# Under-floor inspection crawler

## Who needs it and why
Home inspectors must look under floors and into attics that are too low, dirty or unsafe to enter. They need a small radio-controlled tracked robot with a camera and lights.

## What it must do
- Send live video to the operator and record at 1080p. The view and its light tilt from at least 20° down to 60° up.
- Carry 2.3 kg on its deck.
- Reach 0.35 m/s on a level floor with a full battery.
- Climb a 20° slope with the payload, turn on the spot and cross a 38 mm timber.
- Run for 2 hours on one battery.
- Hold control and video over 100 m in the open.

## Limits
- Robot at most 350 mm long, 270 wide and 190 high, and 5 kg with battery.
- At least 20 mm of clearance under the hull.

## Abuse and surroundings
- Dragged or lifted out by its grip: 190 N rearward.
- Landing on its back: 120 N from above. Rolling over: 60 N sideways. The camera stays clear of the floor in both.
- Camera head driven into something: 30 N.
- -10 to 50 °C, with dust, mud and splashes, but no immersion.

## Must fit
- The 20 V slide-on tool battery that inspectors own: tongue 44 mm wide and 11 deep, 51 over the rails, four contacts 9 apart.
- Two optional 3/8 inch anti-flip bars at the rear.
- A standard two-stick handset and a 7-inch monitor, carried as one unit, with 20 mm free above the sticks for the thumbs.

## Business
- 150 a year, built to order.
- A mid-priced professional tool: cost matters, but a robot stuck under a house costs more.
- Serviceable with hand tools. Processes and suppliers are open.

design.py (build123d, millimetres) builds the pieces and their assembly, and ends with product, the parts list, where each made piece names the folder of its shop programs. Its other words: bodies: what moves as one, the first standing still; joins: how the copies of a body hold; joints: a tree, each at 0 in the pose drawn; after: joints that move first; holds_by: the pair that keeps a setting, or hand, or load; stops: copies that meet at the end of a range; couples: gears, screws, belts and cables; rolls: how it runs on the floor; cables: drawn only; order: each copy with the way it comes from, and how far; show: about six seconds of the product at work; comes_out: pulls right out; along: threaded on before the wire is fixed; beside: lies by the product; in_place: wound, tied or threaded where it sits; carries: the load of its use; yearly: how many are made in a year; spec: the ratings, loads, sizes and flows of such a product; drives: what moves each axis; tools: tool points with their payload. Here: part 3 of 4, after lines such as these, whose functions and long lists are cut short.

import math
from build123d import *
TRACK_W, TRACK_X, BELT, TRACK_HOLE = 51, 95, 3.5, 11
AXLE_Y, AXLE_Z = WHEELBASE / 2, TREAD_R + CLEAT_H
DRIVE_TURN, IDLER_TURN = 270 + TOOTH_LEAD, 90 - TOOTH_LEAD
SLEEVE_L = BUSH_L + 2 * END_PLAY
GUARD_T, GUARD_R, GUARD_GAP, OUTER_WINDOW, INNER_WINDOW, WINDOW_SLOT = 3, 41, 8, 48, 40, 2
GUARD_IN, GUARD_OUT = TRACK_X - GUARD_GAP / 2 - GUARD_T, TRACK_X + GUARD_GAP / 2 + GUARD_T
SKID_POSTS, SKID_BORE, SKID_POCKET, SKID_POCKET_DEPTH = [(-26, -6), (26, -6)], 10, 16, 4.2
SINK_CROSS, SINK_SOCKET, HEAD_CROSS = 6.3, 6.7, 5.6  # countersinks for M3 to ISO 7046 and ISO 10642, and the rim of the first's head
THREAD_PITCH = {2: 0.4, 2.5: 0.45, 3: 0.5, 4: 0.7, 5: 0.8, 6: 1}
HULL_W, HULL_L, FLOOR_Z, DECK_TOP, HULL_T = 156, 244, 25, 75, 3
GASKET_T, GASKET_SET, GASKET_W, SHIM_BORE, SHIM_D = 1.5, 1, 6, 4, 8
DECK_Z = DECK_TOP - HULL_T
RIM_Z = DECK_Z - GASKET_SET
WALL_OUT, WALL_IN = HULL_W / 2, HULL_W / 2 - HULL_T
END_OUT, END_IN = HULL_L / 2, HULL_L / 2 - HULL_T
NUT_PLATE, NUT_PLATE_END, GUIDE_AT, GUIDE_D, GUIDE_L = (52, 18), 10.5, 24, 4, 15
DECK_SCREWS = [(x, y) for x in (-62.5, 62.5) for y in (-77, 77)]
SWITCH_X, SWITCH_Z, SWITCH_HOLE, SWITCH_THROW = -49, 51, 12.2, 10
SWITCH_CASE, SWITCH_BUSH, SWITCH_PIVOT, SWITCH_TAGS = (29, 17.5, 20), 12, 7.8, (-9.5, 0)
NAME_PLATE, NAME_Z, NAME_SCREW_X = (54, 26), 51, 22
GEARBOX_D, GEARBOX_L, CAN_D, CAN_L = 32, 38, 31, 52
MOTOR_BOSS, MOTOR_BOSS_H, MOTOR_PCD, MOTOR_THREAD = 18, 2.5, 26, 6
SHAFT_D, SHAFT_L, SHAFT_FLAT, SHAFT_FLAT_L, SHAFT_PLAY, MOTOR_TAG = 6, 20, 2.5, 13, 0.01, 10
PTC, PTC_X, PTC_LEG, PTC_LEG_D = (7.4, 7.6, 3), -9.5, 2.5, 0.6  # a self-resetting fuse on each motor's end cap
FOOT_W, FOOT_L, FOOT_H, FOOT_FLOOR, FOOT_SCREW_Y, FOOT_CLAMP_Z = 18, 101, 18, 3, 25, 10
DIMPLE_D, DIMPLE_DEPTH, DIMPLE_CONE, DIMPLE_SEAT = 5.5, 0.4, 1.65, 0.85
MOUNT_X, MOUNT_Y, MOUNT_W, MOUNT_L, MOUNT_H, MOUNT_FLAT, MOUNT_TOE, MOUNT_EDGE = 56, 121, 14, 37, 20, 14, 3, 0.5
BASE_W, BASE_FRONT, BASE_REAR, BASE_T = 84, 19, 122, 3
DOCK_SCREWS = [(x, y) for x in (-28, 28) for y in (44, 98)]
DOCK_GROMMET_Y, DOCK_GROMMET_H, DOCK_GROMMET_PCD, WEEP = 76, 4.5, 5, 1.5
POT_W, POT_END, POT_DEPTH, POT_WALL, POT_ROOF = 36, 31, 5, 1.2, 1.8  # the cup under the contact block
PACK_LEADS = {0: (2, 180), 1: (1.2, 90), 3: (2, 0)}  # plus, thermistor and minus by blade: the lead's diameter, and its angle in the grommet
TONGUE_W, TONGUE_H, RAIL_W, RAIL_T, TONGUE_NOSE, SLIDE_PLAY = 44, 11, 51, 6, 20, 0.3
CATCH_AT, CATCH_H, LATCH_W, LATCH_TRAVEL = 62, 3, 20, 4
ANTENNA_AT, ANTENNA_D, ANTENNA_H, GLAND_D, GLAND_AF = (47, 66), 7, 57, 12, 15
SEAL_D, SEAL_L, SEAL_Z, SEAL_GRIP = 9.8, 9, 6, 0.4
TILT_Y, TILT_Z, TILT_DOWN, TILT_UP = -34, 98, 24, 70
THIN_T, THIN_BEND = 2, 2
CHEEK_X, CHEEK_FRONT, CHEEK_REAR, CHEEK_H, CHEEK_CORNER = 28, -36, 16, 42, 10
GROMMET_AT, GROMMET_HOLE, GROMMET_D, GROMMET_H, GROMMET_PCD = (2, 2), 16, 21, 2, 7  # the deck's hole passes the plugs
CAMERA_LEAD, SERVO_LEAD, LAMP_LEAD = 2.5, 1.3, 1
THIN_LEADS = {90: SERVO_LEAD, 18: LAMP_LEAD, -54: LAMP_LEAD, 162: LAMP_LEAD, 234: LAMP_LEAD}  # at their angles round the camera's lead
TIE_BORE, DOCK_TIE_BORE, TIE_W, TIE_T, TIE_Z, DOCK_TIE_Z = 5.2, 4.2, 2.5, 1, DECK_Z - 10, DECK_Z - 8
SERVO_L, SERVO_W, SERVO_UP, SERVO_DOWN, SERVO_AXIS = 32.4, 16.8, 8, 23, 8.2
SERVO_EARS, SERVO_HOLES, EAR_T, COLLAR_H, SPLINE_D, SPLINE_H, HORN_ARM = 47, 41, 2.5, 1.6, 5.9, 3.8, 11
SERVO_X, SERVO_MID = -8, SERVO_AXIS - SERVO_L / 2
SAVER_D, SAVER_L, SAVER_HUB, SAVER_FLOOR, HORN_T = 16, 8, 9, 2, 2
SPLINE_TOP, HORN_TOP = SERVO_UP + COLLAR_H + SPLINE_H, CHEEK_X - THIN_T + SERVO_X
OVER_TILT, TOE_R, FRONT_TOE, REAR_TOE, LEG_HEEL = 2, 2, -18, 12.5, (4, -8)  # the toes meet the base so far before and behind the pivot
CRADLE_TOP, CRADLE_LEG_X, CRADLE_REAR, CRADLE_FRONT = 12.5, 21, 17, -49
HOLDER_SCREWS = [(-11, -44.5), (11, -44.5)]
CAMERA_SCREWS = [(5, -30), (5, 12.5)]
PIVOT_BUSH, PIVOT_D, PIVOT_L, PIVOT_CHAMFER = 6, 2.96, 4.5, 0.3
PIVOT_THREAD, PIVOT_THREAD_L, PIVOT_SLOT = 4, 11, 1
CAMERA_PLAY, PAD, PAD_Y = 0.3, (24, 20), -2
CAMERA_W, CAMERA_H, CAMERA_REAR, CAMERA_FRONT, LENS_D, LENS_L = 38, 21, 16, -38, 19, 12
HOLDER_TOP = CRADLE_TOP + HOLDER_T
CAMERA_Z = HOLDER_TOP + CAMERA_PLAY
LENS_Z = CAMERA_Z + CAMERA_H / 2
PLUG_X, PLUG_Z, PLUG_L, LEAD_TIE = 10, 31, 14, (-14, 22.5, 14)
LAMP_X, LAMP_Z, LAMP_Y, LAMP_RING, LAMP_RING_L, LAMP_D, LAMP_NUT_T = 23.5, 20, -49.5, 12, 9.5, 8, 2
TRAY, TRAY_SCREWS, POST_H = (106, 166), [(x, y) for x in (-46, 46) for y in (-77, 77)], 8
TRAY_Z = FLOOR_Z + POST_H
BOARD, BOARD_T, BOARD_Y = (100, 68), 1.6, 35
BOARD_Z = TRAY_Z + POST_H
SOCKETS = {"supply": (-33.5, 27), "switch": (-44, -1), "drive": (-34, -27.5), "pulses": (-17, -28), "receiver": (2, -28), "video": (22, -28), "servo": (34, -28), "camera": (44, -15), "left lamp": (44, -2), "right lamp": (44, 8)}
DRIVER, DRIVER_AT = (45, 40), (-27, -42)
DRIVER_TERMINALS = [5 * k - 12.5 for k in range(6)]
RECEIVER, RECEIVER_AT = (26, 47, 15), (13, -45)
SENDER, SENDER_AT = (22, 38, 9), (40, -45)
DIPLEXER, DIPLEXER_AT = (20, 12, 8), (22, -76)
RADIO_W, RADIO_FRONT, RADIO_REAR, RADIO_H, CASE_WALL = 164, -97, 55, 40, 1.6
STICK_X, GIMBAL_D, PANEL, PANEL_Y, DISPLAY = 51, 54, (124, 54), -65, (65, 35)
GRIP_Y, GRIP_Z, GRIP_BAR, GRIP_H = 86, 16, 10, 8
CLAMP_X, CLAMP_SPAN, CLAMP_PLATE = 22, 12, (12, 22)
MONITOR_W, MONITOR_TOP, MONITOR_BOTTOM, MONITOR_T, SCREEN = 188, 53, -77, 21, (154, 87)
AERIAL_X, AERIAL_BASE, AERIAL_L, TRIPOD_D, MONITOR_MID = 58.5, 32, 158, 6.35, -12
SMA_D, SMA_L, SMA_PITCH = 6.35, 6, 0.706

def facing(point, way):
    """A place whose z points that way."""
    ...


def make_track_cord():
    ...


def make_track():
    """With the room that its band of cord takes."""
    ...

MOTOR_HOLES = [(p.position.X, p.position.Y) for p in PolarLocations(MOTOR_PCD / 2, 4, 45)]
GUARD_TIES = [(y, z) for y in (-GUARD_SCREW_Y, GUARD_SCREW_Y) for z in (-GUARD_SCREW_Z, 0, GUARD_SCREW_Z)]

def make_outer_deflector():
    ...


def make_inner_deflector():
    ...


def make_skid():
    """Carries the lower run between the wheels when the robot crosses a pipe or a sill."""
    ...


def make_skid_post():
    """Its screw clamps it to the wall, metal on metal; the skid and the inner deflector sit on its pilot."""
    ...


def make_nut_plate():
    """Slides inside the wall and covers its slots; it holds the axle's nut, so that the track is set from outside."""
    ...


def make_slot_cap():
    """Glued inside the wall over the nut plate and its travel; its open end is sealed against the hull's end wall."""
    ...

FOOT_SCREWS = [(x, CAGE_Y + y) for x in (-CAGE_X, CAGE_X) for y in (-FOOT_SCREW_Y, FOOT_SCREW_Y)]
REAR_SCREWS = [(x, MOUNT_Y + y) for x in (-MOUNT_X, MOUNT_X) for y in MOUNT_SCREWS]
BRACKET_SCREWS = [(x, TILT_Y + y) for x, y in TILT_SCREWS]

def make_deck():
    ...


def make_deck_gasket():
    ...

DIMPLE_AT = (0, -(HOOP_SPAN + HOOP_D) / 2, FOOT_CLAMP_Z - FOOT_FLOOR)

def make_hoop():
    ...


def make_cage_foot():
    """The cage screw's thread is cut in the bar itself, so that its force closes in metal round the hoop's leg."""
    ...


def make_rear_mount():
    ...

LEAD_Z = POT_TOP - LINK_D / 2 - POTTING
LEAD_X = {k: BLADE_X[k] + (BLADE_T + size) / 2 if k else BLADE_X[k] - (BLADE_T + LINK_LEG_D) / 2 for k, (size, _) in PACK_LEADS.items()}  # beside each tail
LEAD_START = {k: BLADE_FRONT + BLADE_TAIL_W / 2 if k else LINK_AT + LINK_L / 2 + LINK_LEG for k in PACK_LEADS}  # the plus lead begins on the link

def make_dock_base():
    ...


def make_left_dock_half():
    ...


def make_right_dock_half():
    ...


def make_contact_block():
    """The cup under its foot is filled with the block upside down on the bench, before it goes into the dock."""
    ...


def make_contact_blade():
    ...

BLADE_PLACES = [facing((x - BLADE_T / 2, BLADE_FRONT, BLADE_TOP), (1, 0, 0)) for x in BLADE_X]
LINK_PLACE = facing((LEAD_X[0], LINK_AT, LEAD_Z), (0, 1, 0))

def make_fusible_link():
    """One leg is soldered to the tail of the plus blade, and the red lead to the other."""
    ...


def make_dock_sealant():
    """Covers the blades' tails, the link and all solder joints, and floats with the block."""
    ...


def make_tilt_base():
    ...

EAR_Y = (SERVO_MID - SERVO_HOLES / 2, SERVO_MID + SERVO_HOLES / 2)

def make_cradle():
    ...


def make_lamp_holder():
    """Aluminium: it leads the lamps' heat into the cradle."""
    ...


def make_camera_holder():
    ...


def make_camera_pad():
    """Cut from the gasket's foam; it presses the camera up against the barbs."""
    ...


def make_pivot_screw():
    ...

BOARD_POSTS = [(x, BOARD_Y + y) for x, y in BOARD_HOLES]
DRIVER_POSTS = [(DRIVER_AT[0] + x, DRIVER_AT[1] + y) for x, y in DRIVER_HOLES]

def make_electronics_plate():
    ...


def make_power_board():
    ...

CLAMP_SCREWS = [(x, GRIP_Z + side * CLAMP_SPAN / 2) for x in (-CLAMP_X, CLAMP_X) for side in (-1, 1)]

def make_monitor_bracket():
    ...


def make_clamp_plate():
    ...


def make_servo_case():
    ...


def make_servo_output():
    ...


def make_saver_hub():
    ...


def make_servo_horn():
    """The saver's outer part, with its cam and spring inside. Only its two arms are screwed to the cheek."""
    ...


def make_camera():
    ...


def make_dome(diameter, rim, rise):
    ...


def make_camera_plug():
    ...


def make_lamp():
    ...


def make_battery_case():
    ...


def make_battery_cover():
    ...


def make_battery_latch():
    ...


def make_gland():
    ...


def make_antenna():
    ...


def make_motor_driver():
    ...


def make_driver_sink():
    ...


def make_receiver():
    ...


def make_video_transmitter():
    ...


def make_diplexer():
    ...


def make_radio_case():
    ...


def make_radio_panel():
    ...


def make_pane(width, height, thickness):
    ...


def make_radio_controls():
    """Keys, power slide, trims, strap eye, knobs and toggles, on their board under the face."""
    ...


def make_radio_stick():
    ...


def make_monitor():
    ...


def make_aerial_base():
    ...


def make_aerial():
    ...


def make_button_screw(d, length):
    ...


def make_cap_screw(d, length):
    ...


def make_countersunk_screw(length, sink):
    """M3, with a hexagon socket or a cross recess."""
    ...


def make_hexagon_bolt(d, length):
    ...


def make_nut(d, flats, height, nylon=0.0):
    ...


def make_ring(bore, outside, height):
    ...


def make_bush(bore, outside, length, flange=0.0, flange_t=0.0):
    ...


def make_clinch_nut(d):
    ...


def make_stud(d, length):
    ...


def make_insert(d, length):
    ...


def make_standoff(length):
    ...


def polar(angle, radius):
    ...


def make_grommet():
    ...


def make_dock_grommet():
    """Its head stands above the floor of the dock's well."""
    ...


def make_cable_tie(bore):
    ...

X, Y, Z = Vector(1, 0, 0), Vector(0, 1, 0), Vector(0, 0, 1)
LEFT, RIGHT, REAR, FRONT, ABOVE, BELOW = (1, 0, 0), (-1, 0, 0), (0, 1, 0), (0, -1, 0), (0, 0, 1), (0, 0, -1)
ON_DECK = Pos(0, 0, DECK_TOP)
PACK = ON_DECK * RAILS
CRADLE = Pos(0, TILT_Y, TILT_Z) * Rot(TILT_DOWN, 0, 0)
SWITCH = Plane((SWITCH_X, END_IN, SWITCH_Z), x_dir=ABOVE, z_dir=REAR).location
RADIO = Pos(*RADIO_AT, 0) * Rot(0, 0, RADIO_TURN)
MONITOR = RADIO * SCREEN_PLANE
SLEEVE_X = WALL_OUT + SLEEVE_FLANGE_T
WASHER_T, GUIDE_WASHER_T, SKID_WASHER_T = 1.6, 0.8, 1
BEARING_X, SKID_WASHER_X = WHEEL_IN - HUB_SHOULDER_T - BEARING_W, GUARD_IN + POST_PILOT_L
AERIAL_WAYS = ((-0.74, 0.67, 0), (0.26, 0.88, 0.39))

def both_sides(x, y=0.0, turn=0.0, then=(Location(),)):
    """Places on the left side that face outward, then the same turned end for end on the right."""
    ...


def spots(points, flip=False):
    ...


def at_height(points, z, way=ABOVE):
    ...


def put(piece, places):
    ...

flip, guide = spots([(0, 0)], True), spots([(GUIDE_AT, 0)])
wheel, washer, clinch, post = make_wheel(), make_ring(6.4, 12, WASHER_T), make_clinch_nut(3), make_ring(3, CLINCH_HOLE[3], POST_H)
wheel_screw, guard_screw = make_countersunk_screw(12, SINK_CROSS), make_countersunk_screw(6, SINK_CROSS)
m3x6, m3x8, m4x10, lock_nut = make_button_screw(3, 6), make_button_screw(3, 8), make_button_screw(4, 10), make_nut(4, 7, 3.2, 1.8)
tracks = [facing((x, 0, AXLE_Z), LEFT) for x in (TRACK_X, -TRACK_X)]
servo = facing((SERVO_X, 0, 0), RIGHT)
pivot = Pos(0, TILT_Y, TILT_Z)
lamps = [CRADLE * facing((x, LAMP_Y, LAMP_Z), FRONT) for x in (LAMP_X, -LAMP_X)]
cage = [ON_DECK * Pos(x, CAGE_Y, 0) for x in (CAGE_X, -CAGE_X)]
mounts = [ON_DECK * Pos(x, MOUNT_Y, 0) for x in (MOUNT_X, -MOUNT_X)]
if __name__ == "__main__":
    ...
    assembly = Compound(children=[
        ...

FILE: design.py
        *put(make_hexagon_bolt(6, 35), both_sides(SLEEVE_X + SLEEVE_L + WASHER_T, -AXLE_Y)),  # Axle bolt
        *put(make_nut_plate(), both_sides(WALL_IN, -AXLE_Y)),  # Nut plate
        *put(make_slot_cap(), both_sides(WALL_IN, -AXLE_Y)),  # Slot cap
        *put(make_clinch_nut(6), both_sides(WALL_IN - HULL_T, -AXLE_Y, then=flip)),  # Axle nut
        *put(make_stud(GUIDE_D, GUIDE_L), both_sides(WALL_IN - HULL_T, -AXLE_Y, then=guide)),  # Guide stud
        *put(make_ring(4.3, 9, GUIDE_WASHER_T), both_sides(WALL_OUT, -AXLE_Y, then=guide)),  # Guide washer
        *put(lock_nut, both_sides(WALL_OUT + GUIDE_WASHER_T, -AXLE_Y, then=guide)),  # Guide nut
        *put(make_skid_post(), both_sides(GUARD_IN, then=spots(SKID_POSTS))),  # Skid post
        *put(make_inner_deflector(), both_sides(GUARD_IN, then=flip)),  # Inner deflector
        *put(make_skid(), both_sides(GUARD_OUT - GUARD_T)),  # Skid
        *put(make_ring(5.3, 15, SKID_WASHER_T), both_sides(SKID_WASHER_X, then=spots(SKID_POSTS))),  # Skid washer
        *put(make_button_screw(5, 25), both_sides(SKID_WASHER_X + SKID_WASHER_T, then=spots(SKID_POSTS))),  # Skid screw
        *put(make_standoff(GUARD_GAP), both_sides(GUARD_IN + GUARD_T, then=spots(GUARD_TIES))),  # Tie standoff
        *put(make_outer_deflector(), both_sides(GUARD_OUT)),  # Outer deflector
        *put(guard_screw, both_sides(GUARD_IN, then=spots(GUARD_TIES, True)) + both_sides(GUARD_OUT, then=spots(GUARD_TIES))),  # Deflector screw
        *put(make_track(), tracks),  # Track
        *put(make_track_cord(), tracks),  # Track cord
        Pos(0, 0, TRAY_Z) * make_electronics_plate(),  # Electronics plate-1
        *put(post, at_height(BOARD_POSTS + DRIVER_POSTS, TRAY_Z)),  # Clinch standoff
        Pos(0, BOARD_Y, BOARD_Z) * make_power_board(),  # Power board-1
        Pos(*DRIVER_AT, BOARD_Z) * make_motor_driver(),  # Motor driver-1
        Pos(*DRIVER_AT, BOARD_Z + BOARD_T) * make_driver_sink(),  # Driver heat sink-1
        Pos(*RECEIVER_AT, TRAY_Z + THIN_T) * make_receiver(),  # Receiver-1
        Pos(*SENDER_AT, TRAY_Z + THIN_T) * make_video_transmitter(),  # Video transmitter-1
        Pos(*DIPLEXER_AT, TRAY_Z + THIN_T) * make_diplexer(),  # Diplexer-1
        *put(m3x6, at_height(BOARD_POSTS + DRIVER_POSTS, BOARD_Z + BOARD_T) + at_height(TRAY_SCREWS, TRAY_Z + THIN_T)),  # Board screw
        Pos(0, 0, RIM_Z) * make_deck_gasket(),  # Deck gasket-1
        *put(make_ring(SHIM_BORE, SHIM_D, GASKET_SET), at_height(DECK_SCREWS, RIM_Z)),  # Deck shim
        ON_DECK * make_deck(),  # Deck-1
        *put(make_countersunk_screw(10, SINK_SOCKET), at_height(DECK_SCREWS, DECK_TOP)),  # Deck screw
        *put(clinch, at_height(BRACKET_SCREWS, DECK_Z, BELOW)),  # Clinch nut
        Pos(GROMMET_AT[0], TILT_Y + GROMMET_AT[1], DECK_TOP) * make_grommet(),  # Grommet-1
        Pos(GROMMET_AT[0], TILT_Y + GROMMET_AT[1], TIE_Z) * make_cable_tie(TIE_BORE),  # Cable tie-1
        Pos(0, DOCK_GROMMET_Y, DECK_TOP) * make_dock_grommet(),  # Dock grommet-1
        Pos(0, DOCK_GROMMET_Y, DOCK_TIE_Z) * make_cable_tie(DOCK_TIE_BORE),  # Dock tie-1
        *put(make_cage_foot(), cage),  # Cage foot
        *put(make_hoop(), [place * Pos(0, 0, FOOT_FLOOR) for place in cage]),  # Hoop
        *put(make_cap_screw(5, 10), [place * facing((0, DIMPLE_AT[1] + DIMPLE_SEAT - 10, FOOT_CLAMP_Z), FRONT) for place in cage]),  # Cage screw
        *put(make_rear_mount(), mounts),  # Rear mount
        *put(make_cap_screw(6, 10), [place * Pos(0, -MOUNT_FLAT / 2, MOUNT_H) for place in mounts]),  # Mount screw
        *put(m4x10, at_height(FOOT_SCREWS, DECK_Z, BELOW)),  # Foot screw
        *put(make_insert(4, 6), at_height(DOCK_SCREWS, DECK_TOP + BASE_T, BELOW)),  # Insert
        *put(make_button_screw(4, 8), at_height(REAR_SCREWS, DECK_Z, BELOW)),  # Rear screw
        ON_DECK * make_dock_base(),  # Dock base-1
        ON_DECK * make_left_dock_half(),  # Left dock half-1
        ON_DECK * make_right_dock_half(),  # Right dock half-1
        *put(make_button_screw(4, 12), at_height(DOCK_SCREWS, DECK_Z, BELOW)),  # Dock screw

        PACK * make_contact_block(),  # Contact block-1
        *put(make_contact_blade(), [PACK * place for place in BLADE_PLACES]),  # Contact blade
        PACK * LINK_PLACE * make_fusible_link(),  # Fusible link-1
        PACK * make_dock_sealant(),  # Dock sealant-1
        PACK * make_battery_case(),  # Battery case-1
        PACK * make_battery_cover(),  # Battery cover-1
        PACK * make_battery_latch(),  # Battery latch-1
        Pos(*ANTENNA_AT, DECK_TOP) * make_gland(),  # Gland-1
        Pos(*ANTENNA_AT, DECK_TOP + SEAL_Z) * make_ring(ANTENNA_D - SEAL_GRIP, SEAL_D, SEAL_L),  # Gland seal-1
        facing((*ANTENNA_AT, DECK_Z), BELOW) * make_nut(GLAND_D, GLAND_AF, 5),  # Gland nut-1
        Pos(*ANTENNA_AT, DECK_TOP) * make_antenna(),  # Antenna-1
        Pos(0, TILT_Y, DECK_TOP) * make_tilt_base(),  # Tilt base-1
        *put(m3x8, at_height(BRACKET_SCREWS, DECK_TOP + THIN_T)),  # Tilt base screw
        pivot * facing((CHEEK_X - THIN_T, 0, 0), RIGHT) * make_clinch_nut(4),  # Pivot clinch nut-1
        pivot * facing((CRADLE_LEG_X + 1.7, 0, 0), RIGHT) * make_pivot_screw(),  # Pivot screw-1
        pivot * facing((CHEEK_X, 0, 0), LEFT) * lock_nut,  # Pivot nut-1
        pivot * servo * make_servo_output(),  # Servo output-1
        pivot * servo * make_saver_hub(),  # Saver hub-1
        pivot * servo * make_servo_horn(),  # Servo horn-1
        pivot * servo * Pos(0, 0, SPLINE_TOP + SAVER_FLOOR) * m3x6,  # Horn screw-1
        *put(make_cap_screw(2, 6), [pivot * facing((-CHEEK_X, y, 0), RIGHT) for y in (HORN_ARM, -HORN_ARM)]),  # Horn arm screw
        *put(make_nut(2, 4, 1.6), [pivot * facing((THIN_T + HORN_T - CHEEK_X, y, 0), LEFT) for y in (HORN_ARM, -HORN_ARM)]),  # Horn arm nut
        CRADLE * make_cradle(),  # Cradle-1
        CRADLE * facing((CRADLE_LEG_X, 0, 0), LEFT) * make_bush(3, PIVOT_BUSH, 4, 9, 1.5),  # Pivot bush-1
        *put(clinch, [CRADLE * place for place in at_height(HOLDER_SCREWS + CAMERA_SCREWS, CRADLE_TOP - THIN_T, BELOW)]),  # Clinch nut
        CRADLE * servo * make_servo_case(),  # Servo case-1
        *put(m3x8, [CRADLE * facing((SERVO_X - EAR_T, y, 0), RIGHT) for y in EAR_Y]),  # Servo screw
        *put(make_nut(3, 5.5, 2.4), [CRADLE * facing((SERVO_X + THIN_T, y, 0), LEFT) for y in EAR_Y]),  # Servo nut
        CRADLE * make_camera_holder(),  # Camera holder-1
        CRADLE * facing((0, LAMP_Y, 0), FRONT) * make_lamp_holder(),  # Lamp holder-1
        *put(make_ring(3.2, 7, 0.5), [CRADLE * place for place in at_height(HOLDER_SCREWS, HOLDER_TOP)]),  # Holder washer
        *put(m3x8, [CRADLE * place for place in at_height(HOLDER_SCREWS, HOLDER_TOP + 0.5)]),  # Holder screw
        *put(make_countersunk_screw(8, SINK_SOCKET), [CRADLE * place for place in at_height(CAMERA_SCREWS, HOLDER_TOP)]),  # Holder rear screw
        CRADLE * Pos(0, PAD_Y, CAMERA_Z - GASKET_SET) * make_camera_pad(),  # Camera pad-1
        CRADLE * make_camera(),  # Camera-1
        CRADLE * facing((0, CAMERA_FRONT - LENS_L + 4, LENS_Z), FRONT) * make_dome(LENS_D - 5, 0.5, 2),  # Camera lens-1
        CRADLE * Pos(PLUG_X, CAMERA_REAR, PLUG_Z) * make_camera_plug(),  # Camera plug-1
        CRADLE * Pos(LEAD_TIE) * Rot(0, 0, 180) * make_cable_tie(CAMERA_LEAD),  # Lead tie-1
        *put(make_lamp(), lamps),  # Lamp
        *put(make_dome(9.5, 1, 1), [place * Pos(0, 0, 2.5) for place in lamps]),  # Lamp lens
        *put(make_nut(LAMP_D, 10, LAMP_NUT_T), [place * Pos(0, 0, -LAMP_RING_L - LAMP_NUT_T) for place in lamps]),  # Lamp nut
        RADIO * make_radio_case(),  # Radio case-1
        RADIO * Pos(0, 0, RADIO_H) * make_radio_panel(),  # Radio panel-1
        RADIO * Pos(0, PANEL_Y + 1, RADIO_H) * make_pane(*DISPLAY, 0.6),  # Radio display-1
        RADIO * Pos(0, 0, RADIO_H) * make_radio_controls(),  # Radio controls-1
        *put(make_radio_stick(), [RADIO * Pos(x, 0, RADIO_H + 1) for x in (-STICK_X, STICK_X)]),  # Radio stick
        RADIO * make_monitor_bracket(),  # Monitor bracket-1
        *put(make_clamp_plate(), [RADIO * facing((x, GRIP_Y - GRIP_BAR, GRIP_Z), REAR) for x in (-CLAMP_X, CLAMP_X)]),  # Clamp plate
        *put(make_button_screw(3, 16), [RADIO * facing((x, GRIP_Y + THIN_T, z), REAR) for x, z in CLAMP_SCREWS]),  # Bracket screw
        MONITOR * make_monitor(),  # Monitor case-1
        MONITOR * Pos(0, 0, -3.5) * make_pane(*SCREEN, 0.5),  # Monitor screen-1
        *put(make_aerial_base(), [MONITOR * facing((x, MONITOR_TOP, MONITOR_MID), REAR) for x in (-AERIAL_X, AERIAL_X)]),  # Aerial base
        *put(make_aerial(), [MONITOR * Plane((x, MONITOR_TOP + AERIAL_BASE, MONITOR_MID), z_dir=way).location for x, way in zip((-AERIAL_X, AERIAL_X), AERIAL_WAYS)]),  # Aerial
        MONITOR * facing((0, MONITOR_BOTTOM - THIN_T, MONITOR_MID), FRONT) * make_button_screw(TRIPOD_D, 8),  # Tripod screw-1
    ])


# ---------------------------------------------------------------- product

def copies(name, *numbers):
    return [f"{name}-{n}" for n in numbers]


def run_of(name, first, last):
    return copies(name, *range(first, last + 1))


def made(folder, material, finish, **more):
    return {"folder": folder, "material": material, "finish": finish, **more}


def bought(name, finish, grams=None, material=None, **more):
    return {"bought": name, "finish": finish, **({"grams": grams} if grams else {}), **({"material": material} if material else {}), **more}


def thread(male, d, start, end, pitch=None):
    return {"male": male, "d": d, "pitch": pitch or THREAD_PITCH[d], "from": list(start), "to": list(end)}


def axial(male, d, start, end, pitch=None):
    return thread(male, d, (0, 0, start), (0, 0, end), pitch)


def point(place, *xyz):
    return list((place * Pos(*xyz)).position)


def way(place, direction):
    return list(Vector(point(place, *direction)) - place.position)


def step(names, direction, travel=30):
    return {"put": [names] if isinstance(names, str) else names, "from": list(direction), "travel": travel}


def first(*names):
    return {"put": list(names)}


def route(names, *moves):
    return {"put": names, "path": [list(move) for move in moves]}


def group(name, *steps):
    return {"group": name, "steps": list(steps)}


def side_steps(n):
    """The running gear of the left (1) or right (2) side."""
    out = X if n == 1 else -X
    back = Y if n == 1 else -Y
    own = lambda name, count, skip=0: run_of(name, skip + count * (n - 1) + 1, skip + count * n)
    return [
        group(f"nut plate {n}", first(f"Nut plate-{n}"), step([f"Axle nut-{n}", f"Guide stud-{n}"], -out)),
        route([f"@nut plate {n}"], out * -40, Z * 60),
        step(f"Guide washer-{n}", out),
        step(f"Guide nut-{n}", out),
        route([f"Slot cap-{n}"], out * -22, back * 3, Z * 60),
        group(f"gear motor {n}", first(f"Gearbox-{n}", f"Motor-{n}", f"Motor shaft-{n}"), step(f"Motor fuse-{n}", -out)),
        route([f"@gear motor {n}"], out * -22, back * -3, Z * 60),
        step(f"Bearing cup-{n}", out),
        step(own("Motor screw", 4), out),
        step(f"Felt washer-{n}", out),
        group(f"drive hub {n}", first(f"Drive hub-{n}"), step([f"Bearing inner ring-{n}", f"Bearing outer ring-{n}"], -out)),
        step(f"@drive hub {n}", out),
        step(f"Set screw-{n}", Z * math.sin(math.radians(DRIVE_TURN)) + back * math.cos(math.radians(DRIVE_TURN))),
        group(f"skid {n}", first(f"Inner deflector-{n}"), step(own("Tie standoff", 6), out), step(own("Deflector screw", 6), -out),
              step(own("Skid post", 2), -out), step(f"Skid-{n}", out), step(own("Skid washer", 2), out)),
        step(f"@skid {n}", out),
        step(own("Skid screw", 2), out),
        step(f"Wheel-{n}", out),
        step(own("Wheel screw", 4), out),
        group(f"idler {n}", first(f"Idler hub-{n}"), step(f"Idler bush-{n}", -out), step(f"Wheel-{n + 2}", out), step(own("Wheel screw", 4, 8), out),
              step(f"Idler sleeve-{n}", -out), step(f"Axle washer-{n}", out), step(f"Axle bolt-{n}", out, 50)),
        step(f"@idler {n}", out, 50),
        step(f"Outer deflector-{n}", out),
        step(own("Deflector screw", 6, 12), out),
    ]


def track_steps(n):
    """The track goes on last: over the drive wheel's teeth, then over those of the slackened idler, with 2.5 mm to spare."""
    return [
        group(f"track {n}", first(f"Track cord-{n}"), {"put": [f"Track-{n}"], "in_place": "poured"}),  # the rubber is pressed round the band in the mould
        {"put": [f"@track {n}"], "in_place": "wound"},  # endless and supple
    ]


def lead(d, finish, *points):
    """A cable through points; a bare point lies on the hull."""
    return {"d": d, "finish": finish, "through": [list(p) if isinstance(p[0], str) else ["hull", list(p)] for p in points]}


def on_cradle(*xyz):
    return ("camera", point(CRADLE, *xyz))


def socket_at(name, dx=0.0, dy=0.0, up=8.0):
    return (SOCKETS[name][0] + dx, BOARD_Y + SOCKETS[name][1] + dy, BOARD_Z + BOARD_T + up)


def terminal(k, up=0.0):
    return (DRIVER_AT[0] + DRIVER_TERMINALS[k], DRIVER_AT[1] - 16, BOARD_Z + BOARD_T + 9 + up)


def from_blade(k):
    """A lead's way out of the block's potting, round a slack loop in the well, and down through the grommet and the tie."""
    size, angle = PACK_LEADS[k]
    (x, dy), (tie_x, tie_y), y = polar(angle, DOCK_GROMMET_PCD / 2), polar(angle, (DOCK_TIE_BORE - size) / 2), DOCK_GROMMET_Y
    wide, high = (LEAD_X[k], DECK_TOP + 11.5) if size > 1.5 else (-8.5, DECK_TOP + 15)  # the thin lead's loop lies over the others
    potted = [tuple(point(PACK, LEAD_X[k], along, LEAD_Z)) for along in (LEAD_START[k], POT_END - POT_WALL, POT_END + 2)]
    loop = [(wide, y, high), (wide, y + 10, high), ((wide + x) / 2, y + 16, high), (x, y + 10, high), (x, y + dy + 2, high - 2)]
    down = [(x, y + dy, z) for z in (DECK_TOP + DOCK_GROMMET_H, DECK_TOP, DECK_Z - 3)] + [(tie_x, y + tie_y, z) for z in (DOCK_TIE_Z + TIE_W, DOCK_TIE_Z)]
    return potted + loop + down + [(2 * tie_x, y - 6, DOCK_TIE_Z - 6 - tie_y), (3 * tie_x, y - 20, DOCK_TIE_Z - 3)]


def through_grommet(angle=None):
    """A lead's loop under the deck, and its way up through the cable tie and the grommet; the camera's lead has no angle."""
    x, y = GROMMET_AT[0], TILT_Y + GROMMET_AT[1]
    dx, dy = polar(angle, (CAMERA_LEAD + THIN_LEADS[angle]) / 2) if angle else (0, 0)
    hole_x, hole_y = polar(angle, GROMMET_PCD / 2) if angle else (0, 0)
    loop = [(38 + dx, -10, 64 + dy), (39 + dx, -54, 64 + dy), (24, -68 - dx, 62 + dy), (x + 3 + dx, -54, 56 - dy), (x + dx, y - 7 + dy, 55 - dy)]
    return loop + [(x + dx, y + dy, z) for z in (TIE_Z - 1, TIE_Z + TIE_W)] + [(x + hole_x, y + hole_y, z) for z in (DECK_Z - 3, DECK_Z, DECK_TOP, DECK_TOP + 3)]


def at_diplexer(x, z=DIPLEXER[2] / 2):
    return (DIPLEXER_AT[0] + x, DIPLEXER_AT[1], TRAY_Z + THIN_T + z)


def motor_end(side, n):
    """The last points of a motor's red lead (n = 0), which ends on its fuse, or of its black one; side is 1 on the left."""
    y, z = ((AXLE_Y + PTC_X - PTC_LEG, MOTOR_TAG - 3), (AXLE_Y, -MOTOR_TAG))[n]
    return [(side * x, side * y, AXLE_Z + z) for x in (MOTOR_END - 7, MOTOR_END)]


RED, DARK, WHITE, YELLOW, ORANGE = (f"{colour} plastic" for colour in ("red", "black", "white", "yellow", "orange"))
SHEET, BAR_STOCK, NYLON = "aluminium 5052-H32", "aluminium 6061-T6", "PA12"
BLACK, PLASTIC, STEEL = "#232427 paint", "#26272a plastic", "stainless steel"
GEAR_MOTOR = "planetary gear motor 32 mm, 24 V, 110 rpm, 51:1, 1.2 N m, 0.9 A, output shaft in ball bearings for 140 N radial"
SERVO = "splash-proof hobby servo mini 27 g, metal gears, 5 V, 0.47 N m"
SAVER = "servo saver for a 25-tooth spline, 16 x 8; its sprung cam lets go at 0.3 N m and snaps home again"
BEARING = "sealed ball bearing 6705-2RS, 25 x 32 x 4, 1.1 kN"
BATTERY = "slide-on lithium tool battery 20 V 3 Ah, 5 cells, with thermistor; its low-voltage protection is in the robot"
CAMERA = "action camera 1080p 5 V 2.5 W, with card slot and video output"
LAMP = "spot lamp with a white LED, 12 V 1.5 W, M8 x 0.75 stem"
TOGGLE = "bat-handle main switch, 12 mm bush, single pole, 15 A 28 V DC"
GLAND = "low black nylon cable gland, M12 x 1.5 thread, grips 4 to 7 mm"
DRIVER_NAME = "dual motor driver module 6 to 24 V, 2 x 5 A, pulse input with mixing"
RADIO_NAME = "six-channel 2.4 GHz radio handset with its four AA cells"
MONITOR_NAME = "7 inch 5.8 GHz diversity video monitor with its own battery and two aerials"
SEALANT = [*copies("Motor corner sealant", 1, 2), *copies("Idler corner sealant", 1, 2), *run_of("Slot sealant", 1, 4)]
CONTROL_SET = ["Radio case-1", "Radio panel-1", "Radio display-1", "Radio controls-1", *copies("Radio stick", 1, 2)]
MONITOR_SET = ["Monitor case-1", "Monitor screen-1", *copies("Aerial base", 1, 2), *copies("Aerial", 1, 2)]
CRADLE_UP, CRADLE_AHEAD, PACK_UP, PACK_BACK = way(CRADLE, ABOVE), way(CRADLE, FRONT), way(PACK, ABOVE), way(PACK, REAR)
SWITCH_END, LAMP_REAR = END_IN - SWITCH_CASE[2] - 7, LAMP_Y + LAMP_RING_L + LAMP_NUT_T + 0.2
MOTOR_END = WALL_IN - GEARBOX_L - CAN_L - 5
TILT_ENDS = [-OVER_TILT, TILT_DOWN + TILT_UP + OVER_TILT]  # the radio's end points lie inside the stops
LEFT_CORES, RIGHT_CORES = ((0.55, 18), (-0.55, -54)), ((-0.55, 162), (0.55, 234))  # each core's place in its pair, and in the grommet

product = {
    "name": "Tracked crawl-space inspection robot",
    "yearly": 150,
    "pieces": {
        "Tub": made("tub", SHEET, BLACK, threads=[thread(False, 2.5, (x, END_OUT, NAME_Z), (x, END_IN, NAME_Z)) for x in (-NAME_SCREW_X, NAME_SCREW_X)]),
        "Deck": made("deck", SHEET, "#303238 paint"),
        "Deck gasket": made("deck_gasket", "foam", "black foam"),
        "Handle": made("handle", BAR_STOCK, "aluminium"),
        "Name plate": made("name_plate", SHEET, "aluminium"),
        "Switch plate": made("switch_plate", SHEET, "aluminium"),
        "Track": made("track", "rubber NR", "#47474a rubber"),
        "Wheel": made("wheel", "HDPE", PLASTIC),
        "Skid": made("skid", "HDPE", PLASTIC),
        "Inner deflector": made("inner_deflector", "HDPE", PLASTIC),
        "Outer deflector": made("outer_deflector", "HDPE", PLASTIC),
        "Skid post": made("skid_post", BAR_STOCK, "aluminium"),
        "Bearing cup": made("bearing_cup", BAR_STOCK, "aluminium"),
        "Drive hub": made("drive_hub", BAR_STOCK, "aluminium"),
        "Idler hub": made("idler_hub", BAR_STOCK, "aluminium"),
        "Idler sleeve": made("idler_sleeve", "stainless steel 420", STEEL),  # 1.4021 +QT800, as the bar is sold: its thin journal bears the bolt's whole force
        "Nut plate": made("nut_plate", SHEET, "aluminium"),
        "Slot cap": made("slot_cap", NYLON, PLASTIC),
        "Felt washer": made("felt_washer", "felt", "grey felt"),
        "Hoop": made("hoop", "stainless steel 304", STEEL),
        "Cage foot": made("cage_foot", BAR_STOCK, "#38383a paint"),
        "Rear mount": made("rear_mount", BAR_STOCK, "#38383a paint"),
        "Dock base": made("dock_base", NYLON, PLASTIC),
        "Left dock half": made("left_dock_half", NYLON, PLASTIC),
        "Right dock half": made("right_dock_half", NYLON, PLASTIC),
        "Contact block": made("contact_block", NYLON, "dark grey plastic"),
        "Contact blade": made("contact_blade", "brass C260", "nickel plated"),
        "Tilt base": made("tilt_base", SHEET, BLACK),
        "Cradle": made("cradle", SHEET, BLACK),
        "Camera holder": made("camera_holder", NYLON, PLASTIC),
        "Lamp holder": made("lamp_holder", BAR_STOCK, BLACK),
        "Camera pad": made("camera_pad", "foam", "black foam"),
        "Pivot screw": made("pivot_screw", "stainless steel 303", STEEL, threads=[axial(True, PIVOT_THREAD, 0, -PIVOT_THREAD_L)]),
        "Electronics plate": made("electronics_plate", SHEET, "aluminium"),
        "Power board": made("power_board", "FR4", "green"),
        "Monitor bracket": made("monitor_bracket", SHEET, "#47474a paint"),
        "Clamp plate": made("clamp_plate", SHEET, "aluminium"),
        "Track cord": bought("endless perforated band of rubberised, heat-set polyester cord, 696 x 48 x 0.6, 1% stretch at 4 N a mm of width, with a brass-plated spring-steel cross wire of 1.5 every 24", "#47474a rubber", 40, "polyester fabric with steel wires"),
        **{name: bought("polyurethane seam sealant", "#232427 rubber", grams, "polyurethane rubber") for name, grams in (("Motor corner sealant", 0.6), ("Idler corner sealant", 0.6), ("Slot sealant", 0.3))},
        "Dock sealant": bought("polyurethane potting compound", "#232427 rubber", 4, "polyurethane rubber"),
        "Fusible link": bought("time-lag fusible link with axial leads, 3.6 x 10, 15 A, 32 V DC, breaks 300 A", "white plastic", 0.4, "ceramic and tinned copper"),
        "Deck shim": bought("shim ring DIN 988 4 x 8 x 1", STEEL, 0.3, STEEL),
        **{name: bought("cable tie 2.5 x 100, cut short", "black plastic", 0.2, "pa6") for name in ("Cable tie", "Dock tie", "Lead tie")},
        "Bearing inner ring": bought(BEARING, "steel", 3, "bearing steel 100Cr6"),
        "Bearing outer ring": bought(BEARING, "steel", 4, "bearing steel 100Cr6"),
        "Gearbox": bought(GEAR_MOTOR, "steel", 165, "steel and zinc", threads=[thread(False, 3, (x, y, 0), (x, y, -MOTOR_THREAD)) for x, y in MOTOR_HOLES]),
        "Motor": bought(GEAR_MOTOR, "grey zinc steel", 160, "zinc steel"),
        "Motor fuse": bought("resettable PTC fuse, radial leads, 30 V, holds 0.9 A, trips at 1.8 A", "#d9b038 plastic", 0.4, "epoxy over tinned copper"),
        "Motor shaft": bought(GEAR_MOTOR, "steel", 6, "steel C45"),
        "Servo case": bought(SERVO, "black plastic", 25, "pa6, glass-filled"),
        "Servo output": bought(SERVO, "brass", 1.5, "brass", threads=[axial(False, 3, SPLINE_TOP, SPLINE_TOP - 6)]),
        "Saver hub": bought(SAVER, "black plastic", 0.5, "pom"),
        "Servo horn": bought(SAVER, "black plastic", 2, "pom"),
        "Camera": bought(CAMERA, "#3a404a plastic", 47, "ABS"),
        "Camera lens": bought(CAMERA, "#0c0e14 plastic", 2, "glass"),
        "Camera plug": bought("right-angle micro USB plug with power, video and trigger lead", "#3a404a plastic", 3, "PVC"),
        "Lamp": bought(LAMP, "aluminium", 3, "aluminium", threads=[axial(True, LAMP_D, 0, -LAMP_RING_L - LAMP_NUT_T, 0.75)]),
        "Lamp lens": bought(LAMP, "#e6d9a0 plastic", 0.2, "acrylic"),
        "Lamp nut": bought("panel nut M8 x 0.75, 10 across flats", "nickel plated", 0.6, "brass", threads=[axial(False, LAMP_D, 0, LAMP_NUT_T, 0.75)]),
        "Battery case": bought(BATTERY, "#31353d plastic", 330, "PC-ABS"),
        "Battery cover": bought(BATTERY, "#f2b411 plastic", 115, "PC-ABS"),
        "Battery latch": bought(BATTERY, "black plastic", 5, "PC-ABS"),
        "Main switch": bought(TOGGLE, "nickel plated", 20, "brass", threads=[axial(True, 12, 0.5, SWITCH_BUSH, 1)]),
        "Switch lever": bought(TOGGLE, "chrome", 5, "brass"),
        "Switch nut": bought("panel nut M12 x 1", "nickel plated", 1.2, "brass", threads=[axial(False, 12, 0, 2.5, 1)]),
        "Gland": bought(GLAND, "black plastic", 4, "pa6", threads=[axial(True, GLAND_D, 0, -9, 1.5)]),
        "Gland seal": bought(GLAND, "black rubber", 0.4, "rubber"),
        "Gland nut": bought("gland locknut M12 x 1.5, nylon", "black plastic", 1, "pa6", threads=[axial(False, GLAND_D, 0, 5, 1.5)]),
        "Breather": bought("push-in rubber breather tube with a waterproof membrane, 4 x 6, barbed for a 2.5 mm hole in a 3 mm panel", "black rubber", 0.1, "rubber"),
        "Antenna": bought("dual-band stub antenna 2.4 and 5.8 GHz in a rubber sheath", "black rubber", 6, "rubber"),
        "Grommet": bought("slit rubber grommet for six leads, push-in with a tapered lip, 16 mm hole, 3 mm panel", "black rubber", 2, "rubber"),
        "Dock grommet": bought("slit rubber grommet for three leads, push-in with a tapered lip, 16 mm hole, 3 mm panel", "black rubber", 3, "rubber"),
        "Motor driver": bought(DRIVER_NAME, "#c8502a plastic", 16, "FR4"),
        "Driver heat sink": bought(DRIVER_NAME, "aluminium", 10, "aluminium"),
        "Receiver": bought("six-channel 2.4 GHz receiver 5 V with failsafe", "black plastic", 15, "ABS"),
        "Diplexer": bought("passive coaxial diplexer 2.4 and 5.8 GHz, 50 ohm", "aluminium", 5, "aluminium"),
        "Video transmitter": bought("video transmitter 5.8 GHz, 12 V 2 W", "aluminium", 20, "aluminium"),
        "Radio case": bought(RADIO_NAME, "#2b2f36 plastic", 400, "ABS"),
        "Radio panel": bought(RADIO_NAME, "#34507e plastic", 6, "PC"),
        "Radio display": bought(RADIO_NAME, "#5fa894 plastic", 12, "glass"),
        "Radio controls": bought(RADIO_NAME, "#dcdee2 plastic", 60, "ABS"),
        "Radio stick": bought(RADIO_NAME, "#8c1f32 paint", 3, "aluminium"),
        "Monitor case": bought(MONITOR_NAME, "#33363c plastic", 360, "ABS", threads=[
            thread(False, TRIPOD_D, (0, MONITOR_BOTTOM, MONITOR_MID), (0, MONITOR_BOTTOM + 7.5, MONITOR_MID), 1.27),
            *[thread(True, SMA_D, (x, MONITOR_TOP, MONITOR_MID), (x, MONITOR_TOP + SMA_L, MONITOR_MID), SMA_PITCH) for x in (-AERIAL_X, AERIAL_X)]]),
        "Monitor screen": bought(MONITOR_NAME, "#2f4568 plastic", 17, "glass"),
        "Aerial base": bought(MONITOR_NAME, "black plastic", 4, "ABS", threads=[axial(False, SMA_D, 0, SMA_L + 1, SMA_PITCH)]),
        "Aerial": bought(MONITOR_NAME, "black plastic", 9, "TPE"),
        "Idler bush": bought("flanged sintered bush 8 x 10 x 20, flange 14 x 1", "bronze, brass-coloured", 4.3, "sintered bronze SINT-A50, oil-soaked"),
        "Pivot bush": bought("flanged sintered bush 3 x 6 x 4, flange 9 x 1.5", "bronze, brass-coloured", 0.9, "sintered bronze SINT-A50, oil-soaked"),
        "Skid washer": bought("large washer ISO7093 M5, 15 x 1", STEEL, 1.2, STEEL),
        "Tie standoff": bought("hexagon standoff M3 x 8, female-female, 5.5 across flats, brass", "nickel plated", 1.4, "brass", threads=[axial(False, 3, 0, 4), axial(False, 3, 8, 4)]),
        "Wheel screw": bought("countersunk cross-recess screw ISO 7046 M3x12", STEEL, 0.7, STEEL, threads=[axial(True, 3, -1.7, -12)]),
        "Deflector screw": bought("countersunk cross-recess screw ISO 7046 M3x6", STEEL, 0.4, STEEL, threads=[axial(True, 3, -1.7, -6)]),
        "Tripod screw": bought("button head screw 1/4-20 UNC x 5/16", STEEL, 3.5, STEEL, threads=[axial(True, TRIPOD_D, 0, -8, 1.27)]),
        "Deck screw": bought("ISO10642 M3x10", "blackened steel"),
        **{name: bought(size, STEEL) for name, size in {
            "Clinch nut": "CLINCH M3", "Pivot clinch nut": "CLINCH M4", "Clinch standoff": "STANDOFF M3x8", "Handle screw": "ISO7380 M4x10",
            "Name plate screw": "ISO7380 M2.5x4", "Motor screw": "ISO7380 M3x10", "Set screw": "ISO4026 M3x8", "Axle washer": "ISO7089 M6",
            "Axle bolt": "ISO4017 M6x35", "Axle nut": "CLINCH M6", "Guide stud": "STUD M4x15", "Guide washer": "ISO7089 M4", "Guide nut": "ISO10511 M4",
            "Skid nut": "CLINCH M5", "Skid screw": "ISO7380 M5x25", "Board screw": "ISO7380 M3x6", "Cage screw": "ISO4762 M5x10",
            "Mount screw": "ISO4762 M6x10", "Foot screw": "ISO7380 M4x10", "Rear screw": "ISO7380 M4x8", "Dock screw": "ISO7380 M4x12", "Tilt base screw": "ISO7380 M3x8",
            "Pivot nut": "ISO10511 M4", "Horn screw": "ISO7380 M3x6", "Horn arm screw": "ISO4762 M2x6", "Horn arm nut": "ISO4032 M2",
            "Servo screw": "ISO7380 M3x8", "Servo nut": "ISO4032 M3", "Holder washer": "ISO7089 M3", "Holder screw": "ISO7380 M3x8",
            "Holder rear screw": "ISO10642 M3x8", "Bracket screw": "ISO7380 M3x16"}.items()},
        "Insert": bought("INSERT M4x6", "brass"),
    },
    "bodies": {
        "hull": ["Tub-1"],
        **{body: [f"Motor shaft-{n}", f"Drive hub-{n}", f"Bearing inner ring-{n}", f"Set screw-{n}", f"Wheel-{n}", *run_of("Wheel screw", 4 * n - 3, 4 * n)] for n, body in ((1, "left drive wheel"), (2, "right drive wheel"))},
        **{body: [f"Idler hub-{n}", f"Idler bush-{n}", f"Wheel-{n + 2}", *run_of("Wheel screw", 4 * n + 5, 4 * n + 8)] for n, body in ((1, "left idler wheel"), (2, "right idler wheel"))},
        "camera": ["Cradle-1", "Pivot bush-1", *run_of("Clinch nut", 9, 12), "Servo case-1", "Camera holder-1", "Lamp holder-1", "Camera pad-1", "Camera-1", "Camera lens-1", "Camera plug-1", "Lead tie-1",
                   *[copy for name in ("Servo screw", "Servo nut", "Holder washer", "Holder screw", "Holder rear screw", "Lamp", "Lamp lens", "Lamp nut") for copy in copies(name, 1, 2)]],
        "lever": ["Switch lever-1"],
        "battery": ["Battery case-1", "Battery cover-1"],
        "latch": ["Battery latch-1"],
    },
    "joins": [
        *[[copy, "Tub-1", "press"] for copy in run_of("Clinch nut", 1, 4) + run_of("Skid nut", 1, 4) + run_of("Clinch standoff", 1, 4)],
        *[[copy, "Deck-1", "press"] for copy in run_of("Clinch nut", 5, 8)],
        *[[copy, "Cradle-1", "press"] for copy in run_of("Clinch nut", 9, 12) + ["Pivot bush-1"]],
        *[[copy, "Electronics plate-1", "press"] for copy in run_of("Clinch standoff", 5, 12)],
        *[[f"{name}-{n}", f"Nut plate-{n}", "press"] for name in ("Axle nut", "Guide stud") for n in (1, 2)],
        ["Pivot clinch nut-1", "Tilt base-1", "press"],
        # The inserts are knurled, and are melted into the nylon with a hot tip
        *[[f"Insert-{k}", host, "press"] for k, host in enumerate(["Right dock half-1"] * 2 + ["Left dock half-1"] * 2, 1)],
        *[[f"{inner}-{n}", f"{outer}-{n}", "press"] for n in (1, 2) for inner, outer in (("Idler bush", "Idler hub"), ("Drive hub", "Bearing inner ring"))],
        *[[f"Track cord-{n}", f"Track-{n}", "overmould"] for n in (1, 2)],
        *[[copy, "Tub-1", "glue"] for copy in SEALANT + copies("Slot cap", 1, 2)],
        *[[copy, "Contact block-1", "glue"] for copy in run_of("Contact blade", 1, 4)],
        ["Camera pad-1", "Camera holder-1", "glue"],
        ["Fusible link-1", "Contact blade-1", "solder"],
        ["Dock sealant-1", "Contact block-1", "glue"],
        *[[copy, "Tub-1", "glue"] for copy in ["Deck gasket-1", *run_of("Deck shim", 1, 4)]],  # the foam is self-adhesive, and a drop of glue holds each shim
        *[[f"Motor fuse-{n}", f"Motor-{n}", "glue"] for n in (1, 2)],
        *[[copy, "Electronics plate-1", "glue"] for copy in ("Receiver-1", "Video transmitter-1", "Diplexer-1")],  # double-sided tape, heat-conducting under the transmitter
        *[[f"Lamp lens-{n}", f"Lamp-{n}", "glue"] for n in (1, 2)],
        ["Antenna-1", "Gland seal-1", "clamp"],
        *[[half, "Radio case-1", "clamp"] for half in ["Monitor bracket-1", *copies("Clamp plate", 1, 2)]],
        ["Monitor case-1", "Monitor bracket-1", "rests"],  # the tripod screw draws it against the lip
        *[[copy, "Deck-1", "snap"] for copy in ("Grommet-1", "Dock grommet-1")],
        *[[copy, "Tub-1", "snap"] for copy in copies("Breather", 1, 2)],
        ["Camera-1", "Camera holder-1", "snap"],
        ["Camera plug-1", "Camera-1", "press"],  # held by the spring catches of its socket, and pulled by hand
    ],
    "joints": [
        *[{"name": name, "type": "hinge", "on": "hull", "moves": f"{name} wheel", "at": [x, y, AXLE_Z], "axis": LEFT} for name, x, y in (
            ("left drive", TRACK_X, AXLE_Y), ("right drive", -TRACK_X, -AXLE_Y), ("left idler", TRACK_X, -AXLE_Y), ("right idler", -TRACK_X, AXLE_Y))],
        {"name": "tilt", "type": "hinge", "on": "hull", "moves": "camera", "at": [0, TILT_Y, TILT_Z], "axis": RIGHT, "range": TILT_ENDS},
        {"name": "main switch", "type": "hinge", "on": "hull", "moves": "lever", "at": point(SWITCH, 0, 0, SWITCH_PIVOT), "axis": LEFT, "range": [0, 2 * SWITCH_THROW], "holds_by": ["Main switch-1", "Switch lever-1"]},
        {"name": "battery", "type": "slide", "on": "hull", "moves": "battery", "at": point(PACK, 0, CATCH_AT, 0), "axis": PACK_BACK, "range": [0, 60], "comes_out": True,
         "after": {"battery release": LATCH_TRAVEL}, "holds_by": ["Battery latch-1", "Left dock half-1"]},
        # The pack's own spring pushes its latch out
        {"name": "battery release", "type": "slide", "on": "battery", "moves": "latch", "at": point(PACK, 0, CATCH_AT, -TONGUE_H), "axis": PACK_UP, "range": [0, LATCH_TRAVEL], "holds_by": ["Battery cover-1", "Battery latch-1"]},
    ],
    "stops": [{"joint": "tilt", "at": end, "between": ["Cradle-1", "Tilt base-1"]} for end in TILT_ENDS],
    "couples": [{"follows": f"{side} idler", "drive": f"{side} drive", "between": [f"Wheel-{n + 2}", f"Wheel-{n}"], "belt": f"Track-{n}"} for n, side in ((1, "left"), (2, "right"))],
    "rolls": {"along": FRONT, "wheels": [["left drive", "Wheel-1"], ["right drive", "Wheel-2"]]},  # the wheels run in the tracks, which lie on the floor
    # 110 rpm at 24 V gives 90 rpm on the full pack, and 288 mm a turn gives 0.43 m/s. The peak is the stall, at 3 A.
    # The bearing in the cup carries each drive wheel, and leaves the gearbox 16 N of the 43 N at rated pull.
    "drives": [
        {"joint": "left drive", "by": ["Gearbox-1", "Motor shaft-1"], "rated": 1.2, "peak": 3.6, "speed": 540},
        {"joint": "right drive", "by": ["Gearbox-2", "Motor shaft-2"], "rated": 1.2, "peak": 3.6, "speed": 540},
        {"joint": "tilt", "by": ["Servo output-1", "Servo case-1"], "rated": 0.16, "peak": 0.3, "speed": 300},  # the saver lets go under the servo's stall of 0.47
    ],
    "tools": [{"on": "Camera-1", "at": point(CRADLE, 0, CAMERA_FRONT - LENS_L, LENS_Z), "payload_kg": 0}, {"on": "Deck-1", "at": [0, -AXLE_Y, DECK_TOP], "payload_kg": 2.3}],
    "carries": [{"on": ["Deck-1"], "newtons": 23}],
    "beside": CONTROL_SET + MONITOR_SET + ["Monitor bracket-1", "Tripod screw-1", *copies("Clamp plate", 1, 2), *run_of("Bracket screw", 1, 4)],
    # Rails: 18 V from the pack (20 V full) through the 15 A link on the plus blade, the 7.5 A fuse, the main switch and the board's disconnect, 1 A on average and 6 A with both motors stalled;
    #   12 V 1 A and 5 V 2 A from the two converters of the power board. Under 14.7 V the disconnect cuts every rail, and stays off under 17.1 V.
    # Left and right motor: the two 5 A channels of the driver, on 18 V, 1 mm2 wire, each through its self-resetting fuse, which opens in a stall. They have no brake and no encoder.
    # Driver: two pulse lines from the board's controller, which sets neutral on loss of signal, under 15.5 V, and when the pack's thermistor reads 60 C.
    # Servo: 5 V and the receiver's tilt channel. Camera: 5 V, trigger and video. Lamps: 12 V, switched by the board.
    # Receiver: 5 V and five channels. Video transmitter: 12 V and video in. Both share the upright antenna through the diplexer.
    # There is no stop button and no fan: the main switch cuts every rail.
    # With the tracks off, the loops in the deck's leads let it lift 80 mm to be unplugged. A lead of several signal cores is drawn as one
    "cables": [
        *[lead(PACK_LEADS[k][0], colour, *from_blade(k), (2 * dx, 26, 65), (2 * dx - 2, 4 - dx, 65), (-24 - dx, 4 - dx, 65), (-29 - dx, 28, 64), (-33 + dx, 52, 64), socket_at("supply", dx, -1, 14), socket_at("supply", dx, -1))
          for k, dx, colour in ((0, -3, RED), (3, 0, DARK), (1, 3, WHITE))],
        *[lead(2, RED, socket_at("switch", 0, dy), socket_at("switch", 0, dy, 14), (-51 + dy, 50, 61), (-54 + dy, 70, 54 + z / 2), (SWITCH_X - 1, 83, SWITCH_Z + z), (SWITCH_X, SWITCH_END, SWITCH_Z + z))
          for dy, z in zip((-2, 2), SWITCH_TAGS)],
        *[lead(2, colour, socket_at("drive", dx), socket_at("drive", dx, -1, 14), (terminal(k)[0], -4, 61), (terminal(k)[0], -48, 61), terminal(k, 5), terminal(k))
          for k, dx, colour in ((2, -2, RED), (3, 1, DARK))],

        *[lead(1.8, colour, terminal(k), terminal(k, 5), (terminal(k)[0] + 4, -66 + 3 * n, 61), (10, -77 + 3 * n, 60), (31 + 4 * n, -82 - 8 * n, 58 - 14 * n), *motor_end(-1, n))
          for n, (k, colour) in enumerate(((4, RED), (5, DARK)))],
        *[lead(1.8, colour, terminal(k), terminal(k, 5), (-48, -55 - 3 * n, 61), (-60 - 3 * n, -36, 56), (-60 - 3 * n, 60, 56), (-50, 74 + 3 * n, 64), (-35, 82 + 6 * n, 60 - 19 * n), *motor_end(1, n))
          for n, (k, colour) in enumerate(((0, RED), (1, DARK)))],
        lead(1.5, WHITE, socket_at("pulses", up=6), socket_at("pulses", 0, -2, 13), (-18, -9, 59), (-19, -24, 56), (DRIVER_AT[0] + 8, DRIVER_AT[1] + 16.5, BOARD_Z + BOARD_T + 8)),
        *[lead(d, colour, socket_at("receiver", dx, up=6), socket_at("receiver", dx + 1, -2, 12), (dx + 8, -4, 54), (dx + 12, -13, 45), (dx + RECEIVER_AT[0], RECEIVER_AT[1] + RECEIVER[1] / 2, TRAY_Z + 10))
          for d, dx, colour in ((1.2, -7.5, DARK), (1.2, -5, RED), (2.5, 2.5, WHITE))],
        lead(1.5, YELLOW, socket_at("video", up=6), socket_at("video", 1, -2, 12), (28, -4, 53), (34, -16, 42), (SENDER_AT[0] - 5, SENDER_AT[1] + SENDER[1] / 2, TRAY_Z + 6)),
        lead(1.2, WHITE, (RECEIVER_AT[0] - 11, RECEIVER_AT[1] - RECEIVER[1] / 2, TRAY_Z + 10), (1, -73, TRAY_Z + 8), at_diplexer(-17), at_diplexer(-DIPLEXER[0] / 2 - 3)),
        lead(1.8, DARK, (SENDER_AT[0] + 5, SENDER_AT[1] + SENDER[1] / 2 - 4, TRAY_Z + THIN_T + SENDER[2] + 6), (45, -33, 56), (43, -46, 55), (33, -68, 54), at_diplexer(DIPLEXER[0] / 4, 16), at_diplexer(DIPLEXER[0] / 4, DIPLEXER[2] + 3)),
        lead(1.8, DARK, at_diplexer(DIPLEXER[0] / 2 + 3), at_diplexer(19, 5), (56, -66, 46), (66, -32, 52), (66, 20, 48), (60, 54, 50), (49, 64, 57), (*ANTENNA_AT, DECK_TOP - 11)),
        lead(SERVO_LEAD, ORANGE, socket_at("servo", up=6), socket_at("servo", 0, -2, 13), *through_grommet(90), (5, -22, 85), (7, -15, 94), on_cradle(7, 15, 0), on_cradle(7, SERVO_AXIS, 0)),
        *[lead(LAMP_LEAD, DARK, socket_at("left lamp", 0, 2 * e, 6), socket_at("left lamp", e, e - 2, 13), (42 + e, 16, 62), *through_grommet(angle), (9, e - 30, 81), (10 + e, -22, 83), (12 + e, -13, 95),
               on_cradle(15 + e, 23, 12), *[on_cradle(LAMP_X + e, y, z) for y, z in ((19, 17), (-4, 18), (-26, LAMP_Z), (LAMP_REAR, LAMP_Z))]) for e, angle in LEFT_CORES],
        *[lead(LAMP_LEAD, DARK, socket_at("right lamp", 0, 2 * e, 6), socket_at("right lamp", e, e - 2, 13), (39 + e, 24, 65), *through_grommet(angle), (e - 3, -29, 81), (e - 6, -21, 83), (e - 17, -13, 95),
               on_cradle(e - 19, 22, 11), *[on_cradle(e - LAMP_X, y, z) for y, z in ((15, 17), (-4, 18), (-26, LAMP_Z), (LAMP_REAR, LAMP_Z))]) for e, angle in RIGHT_CORES],
        lead(CAMERA_LEAD, DARK, socket_at("camera", up=6), socket_at("camera", 0, -2, 14), (41, 4, 64), *through_grommet(), (1.5, -28, 83), (0, -17, 85), (-6, -8, 96),
             *[on_cradle(*(Vector(LEAD_TIE) + Z * up)) for up in (-2, TIE_W + 2)], on_cradle(-11, 25.5, 28), on_cradle(PLUG_X - 13, CAMERA_REAR + PLUG_L - 3.5, PLUG_Z)),
    ],
    # Motor, set, wheel, skid, servo and horn screws take thread locker; the axle bolts and the cage, mount and deflector screws have a nylon patch.
    # The axle bolts are drawn to 3 N m on walls that are masked from paint there, the skid screws and the mount screws (on a bar) to 3, the cage screws to 2,
    # the deck screws to 0.8, the wheel screws to 0.15. The guide nuts are left just free. Each idler is pulled out with 40 N while its bolt is drawn, which sets the track to 20 N.
    "order": [
        first("Tub-1"),
        route(copies("Clinch nut", 1, 2), Z * -8, X * 30, Z * 60),
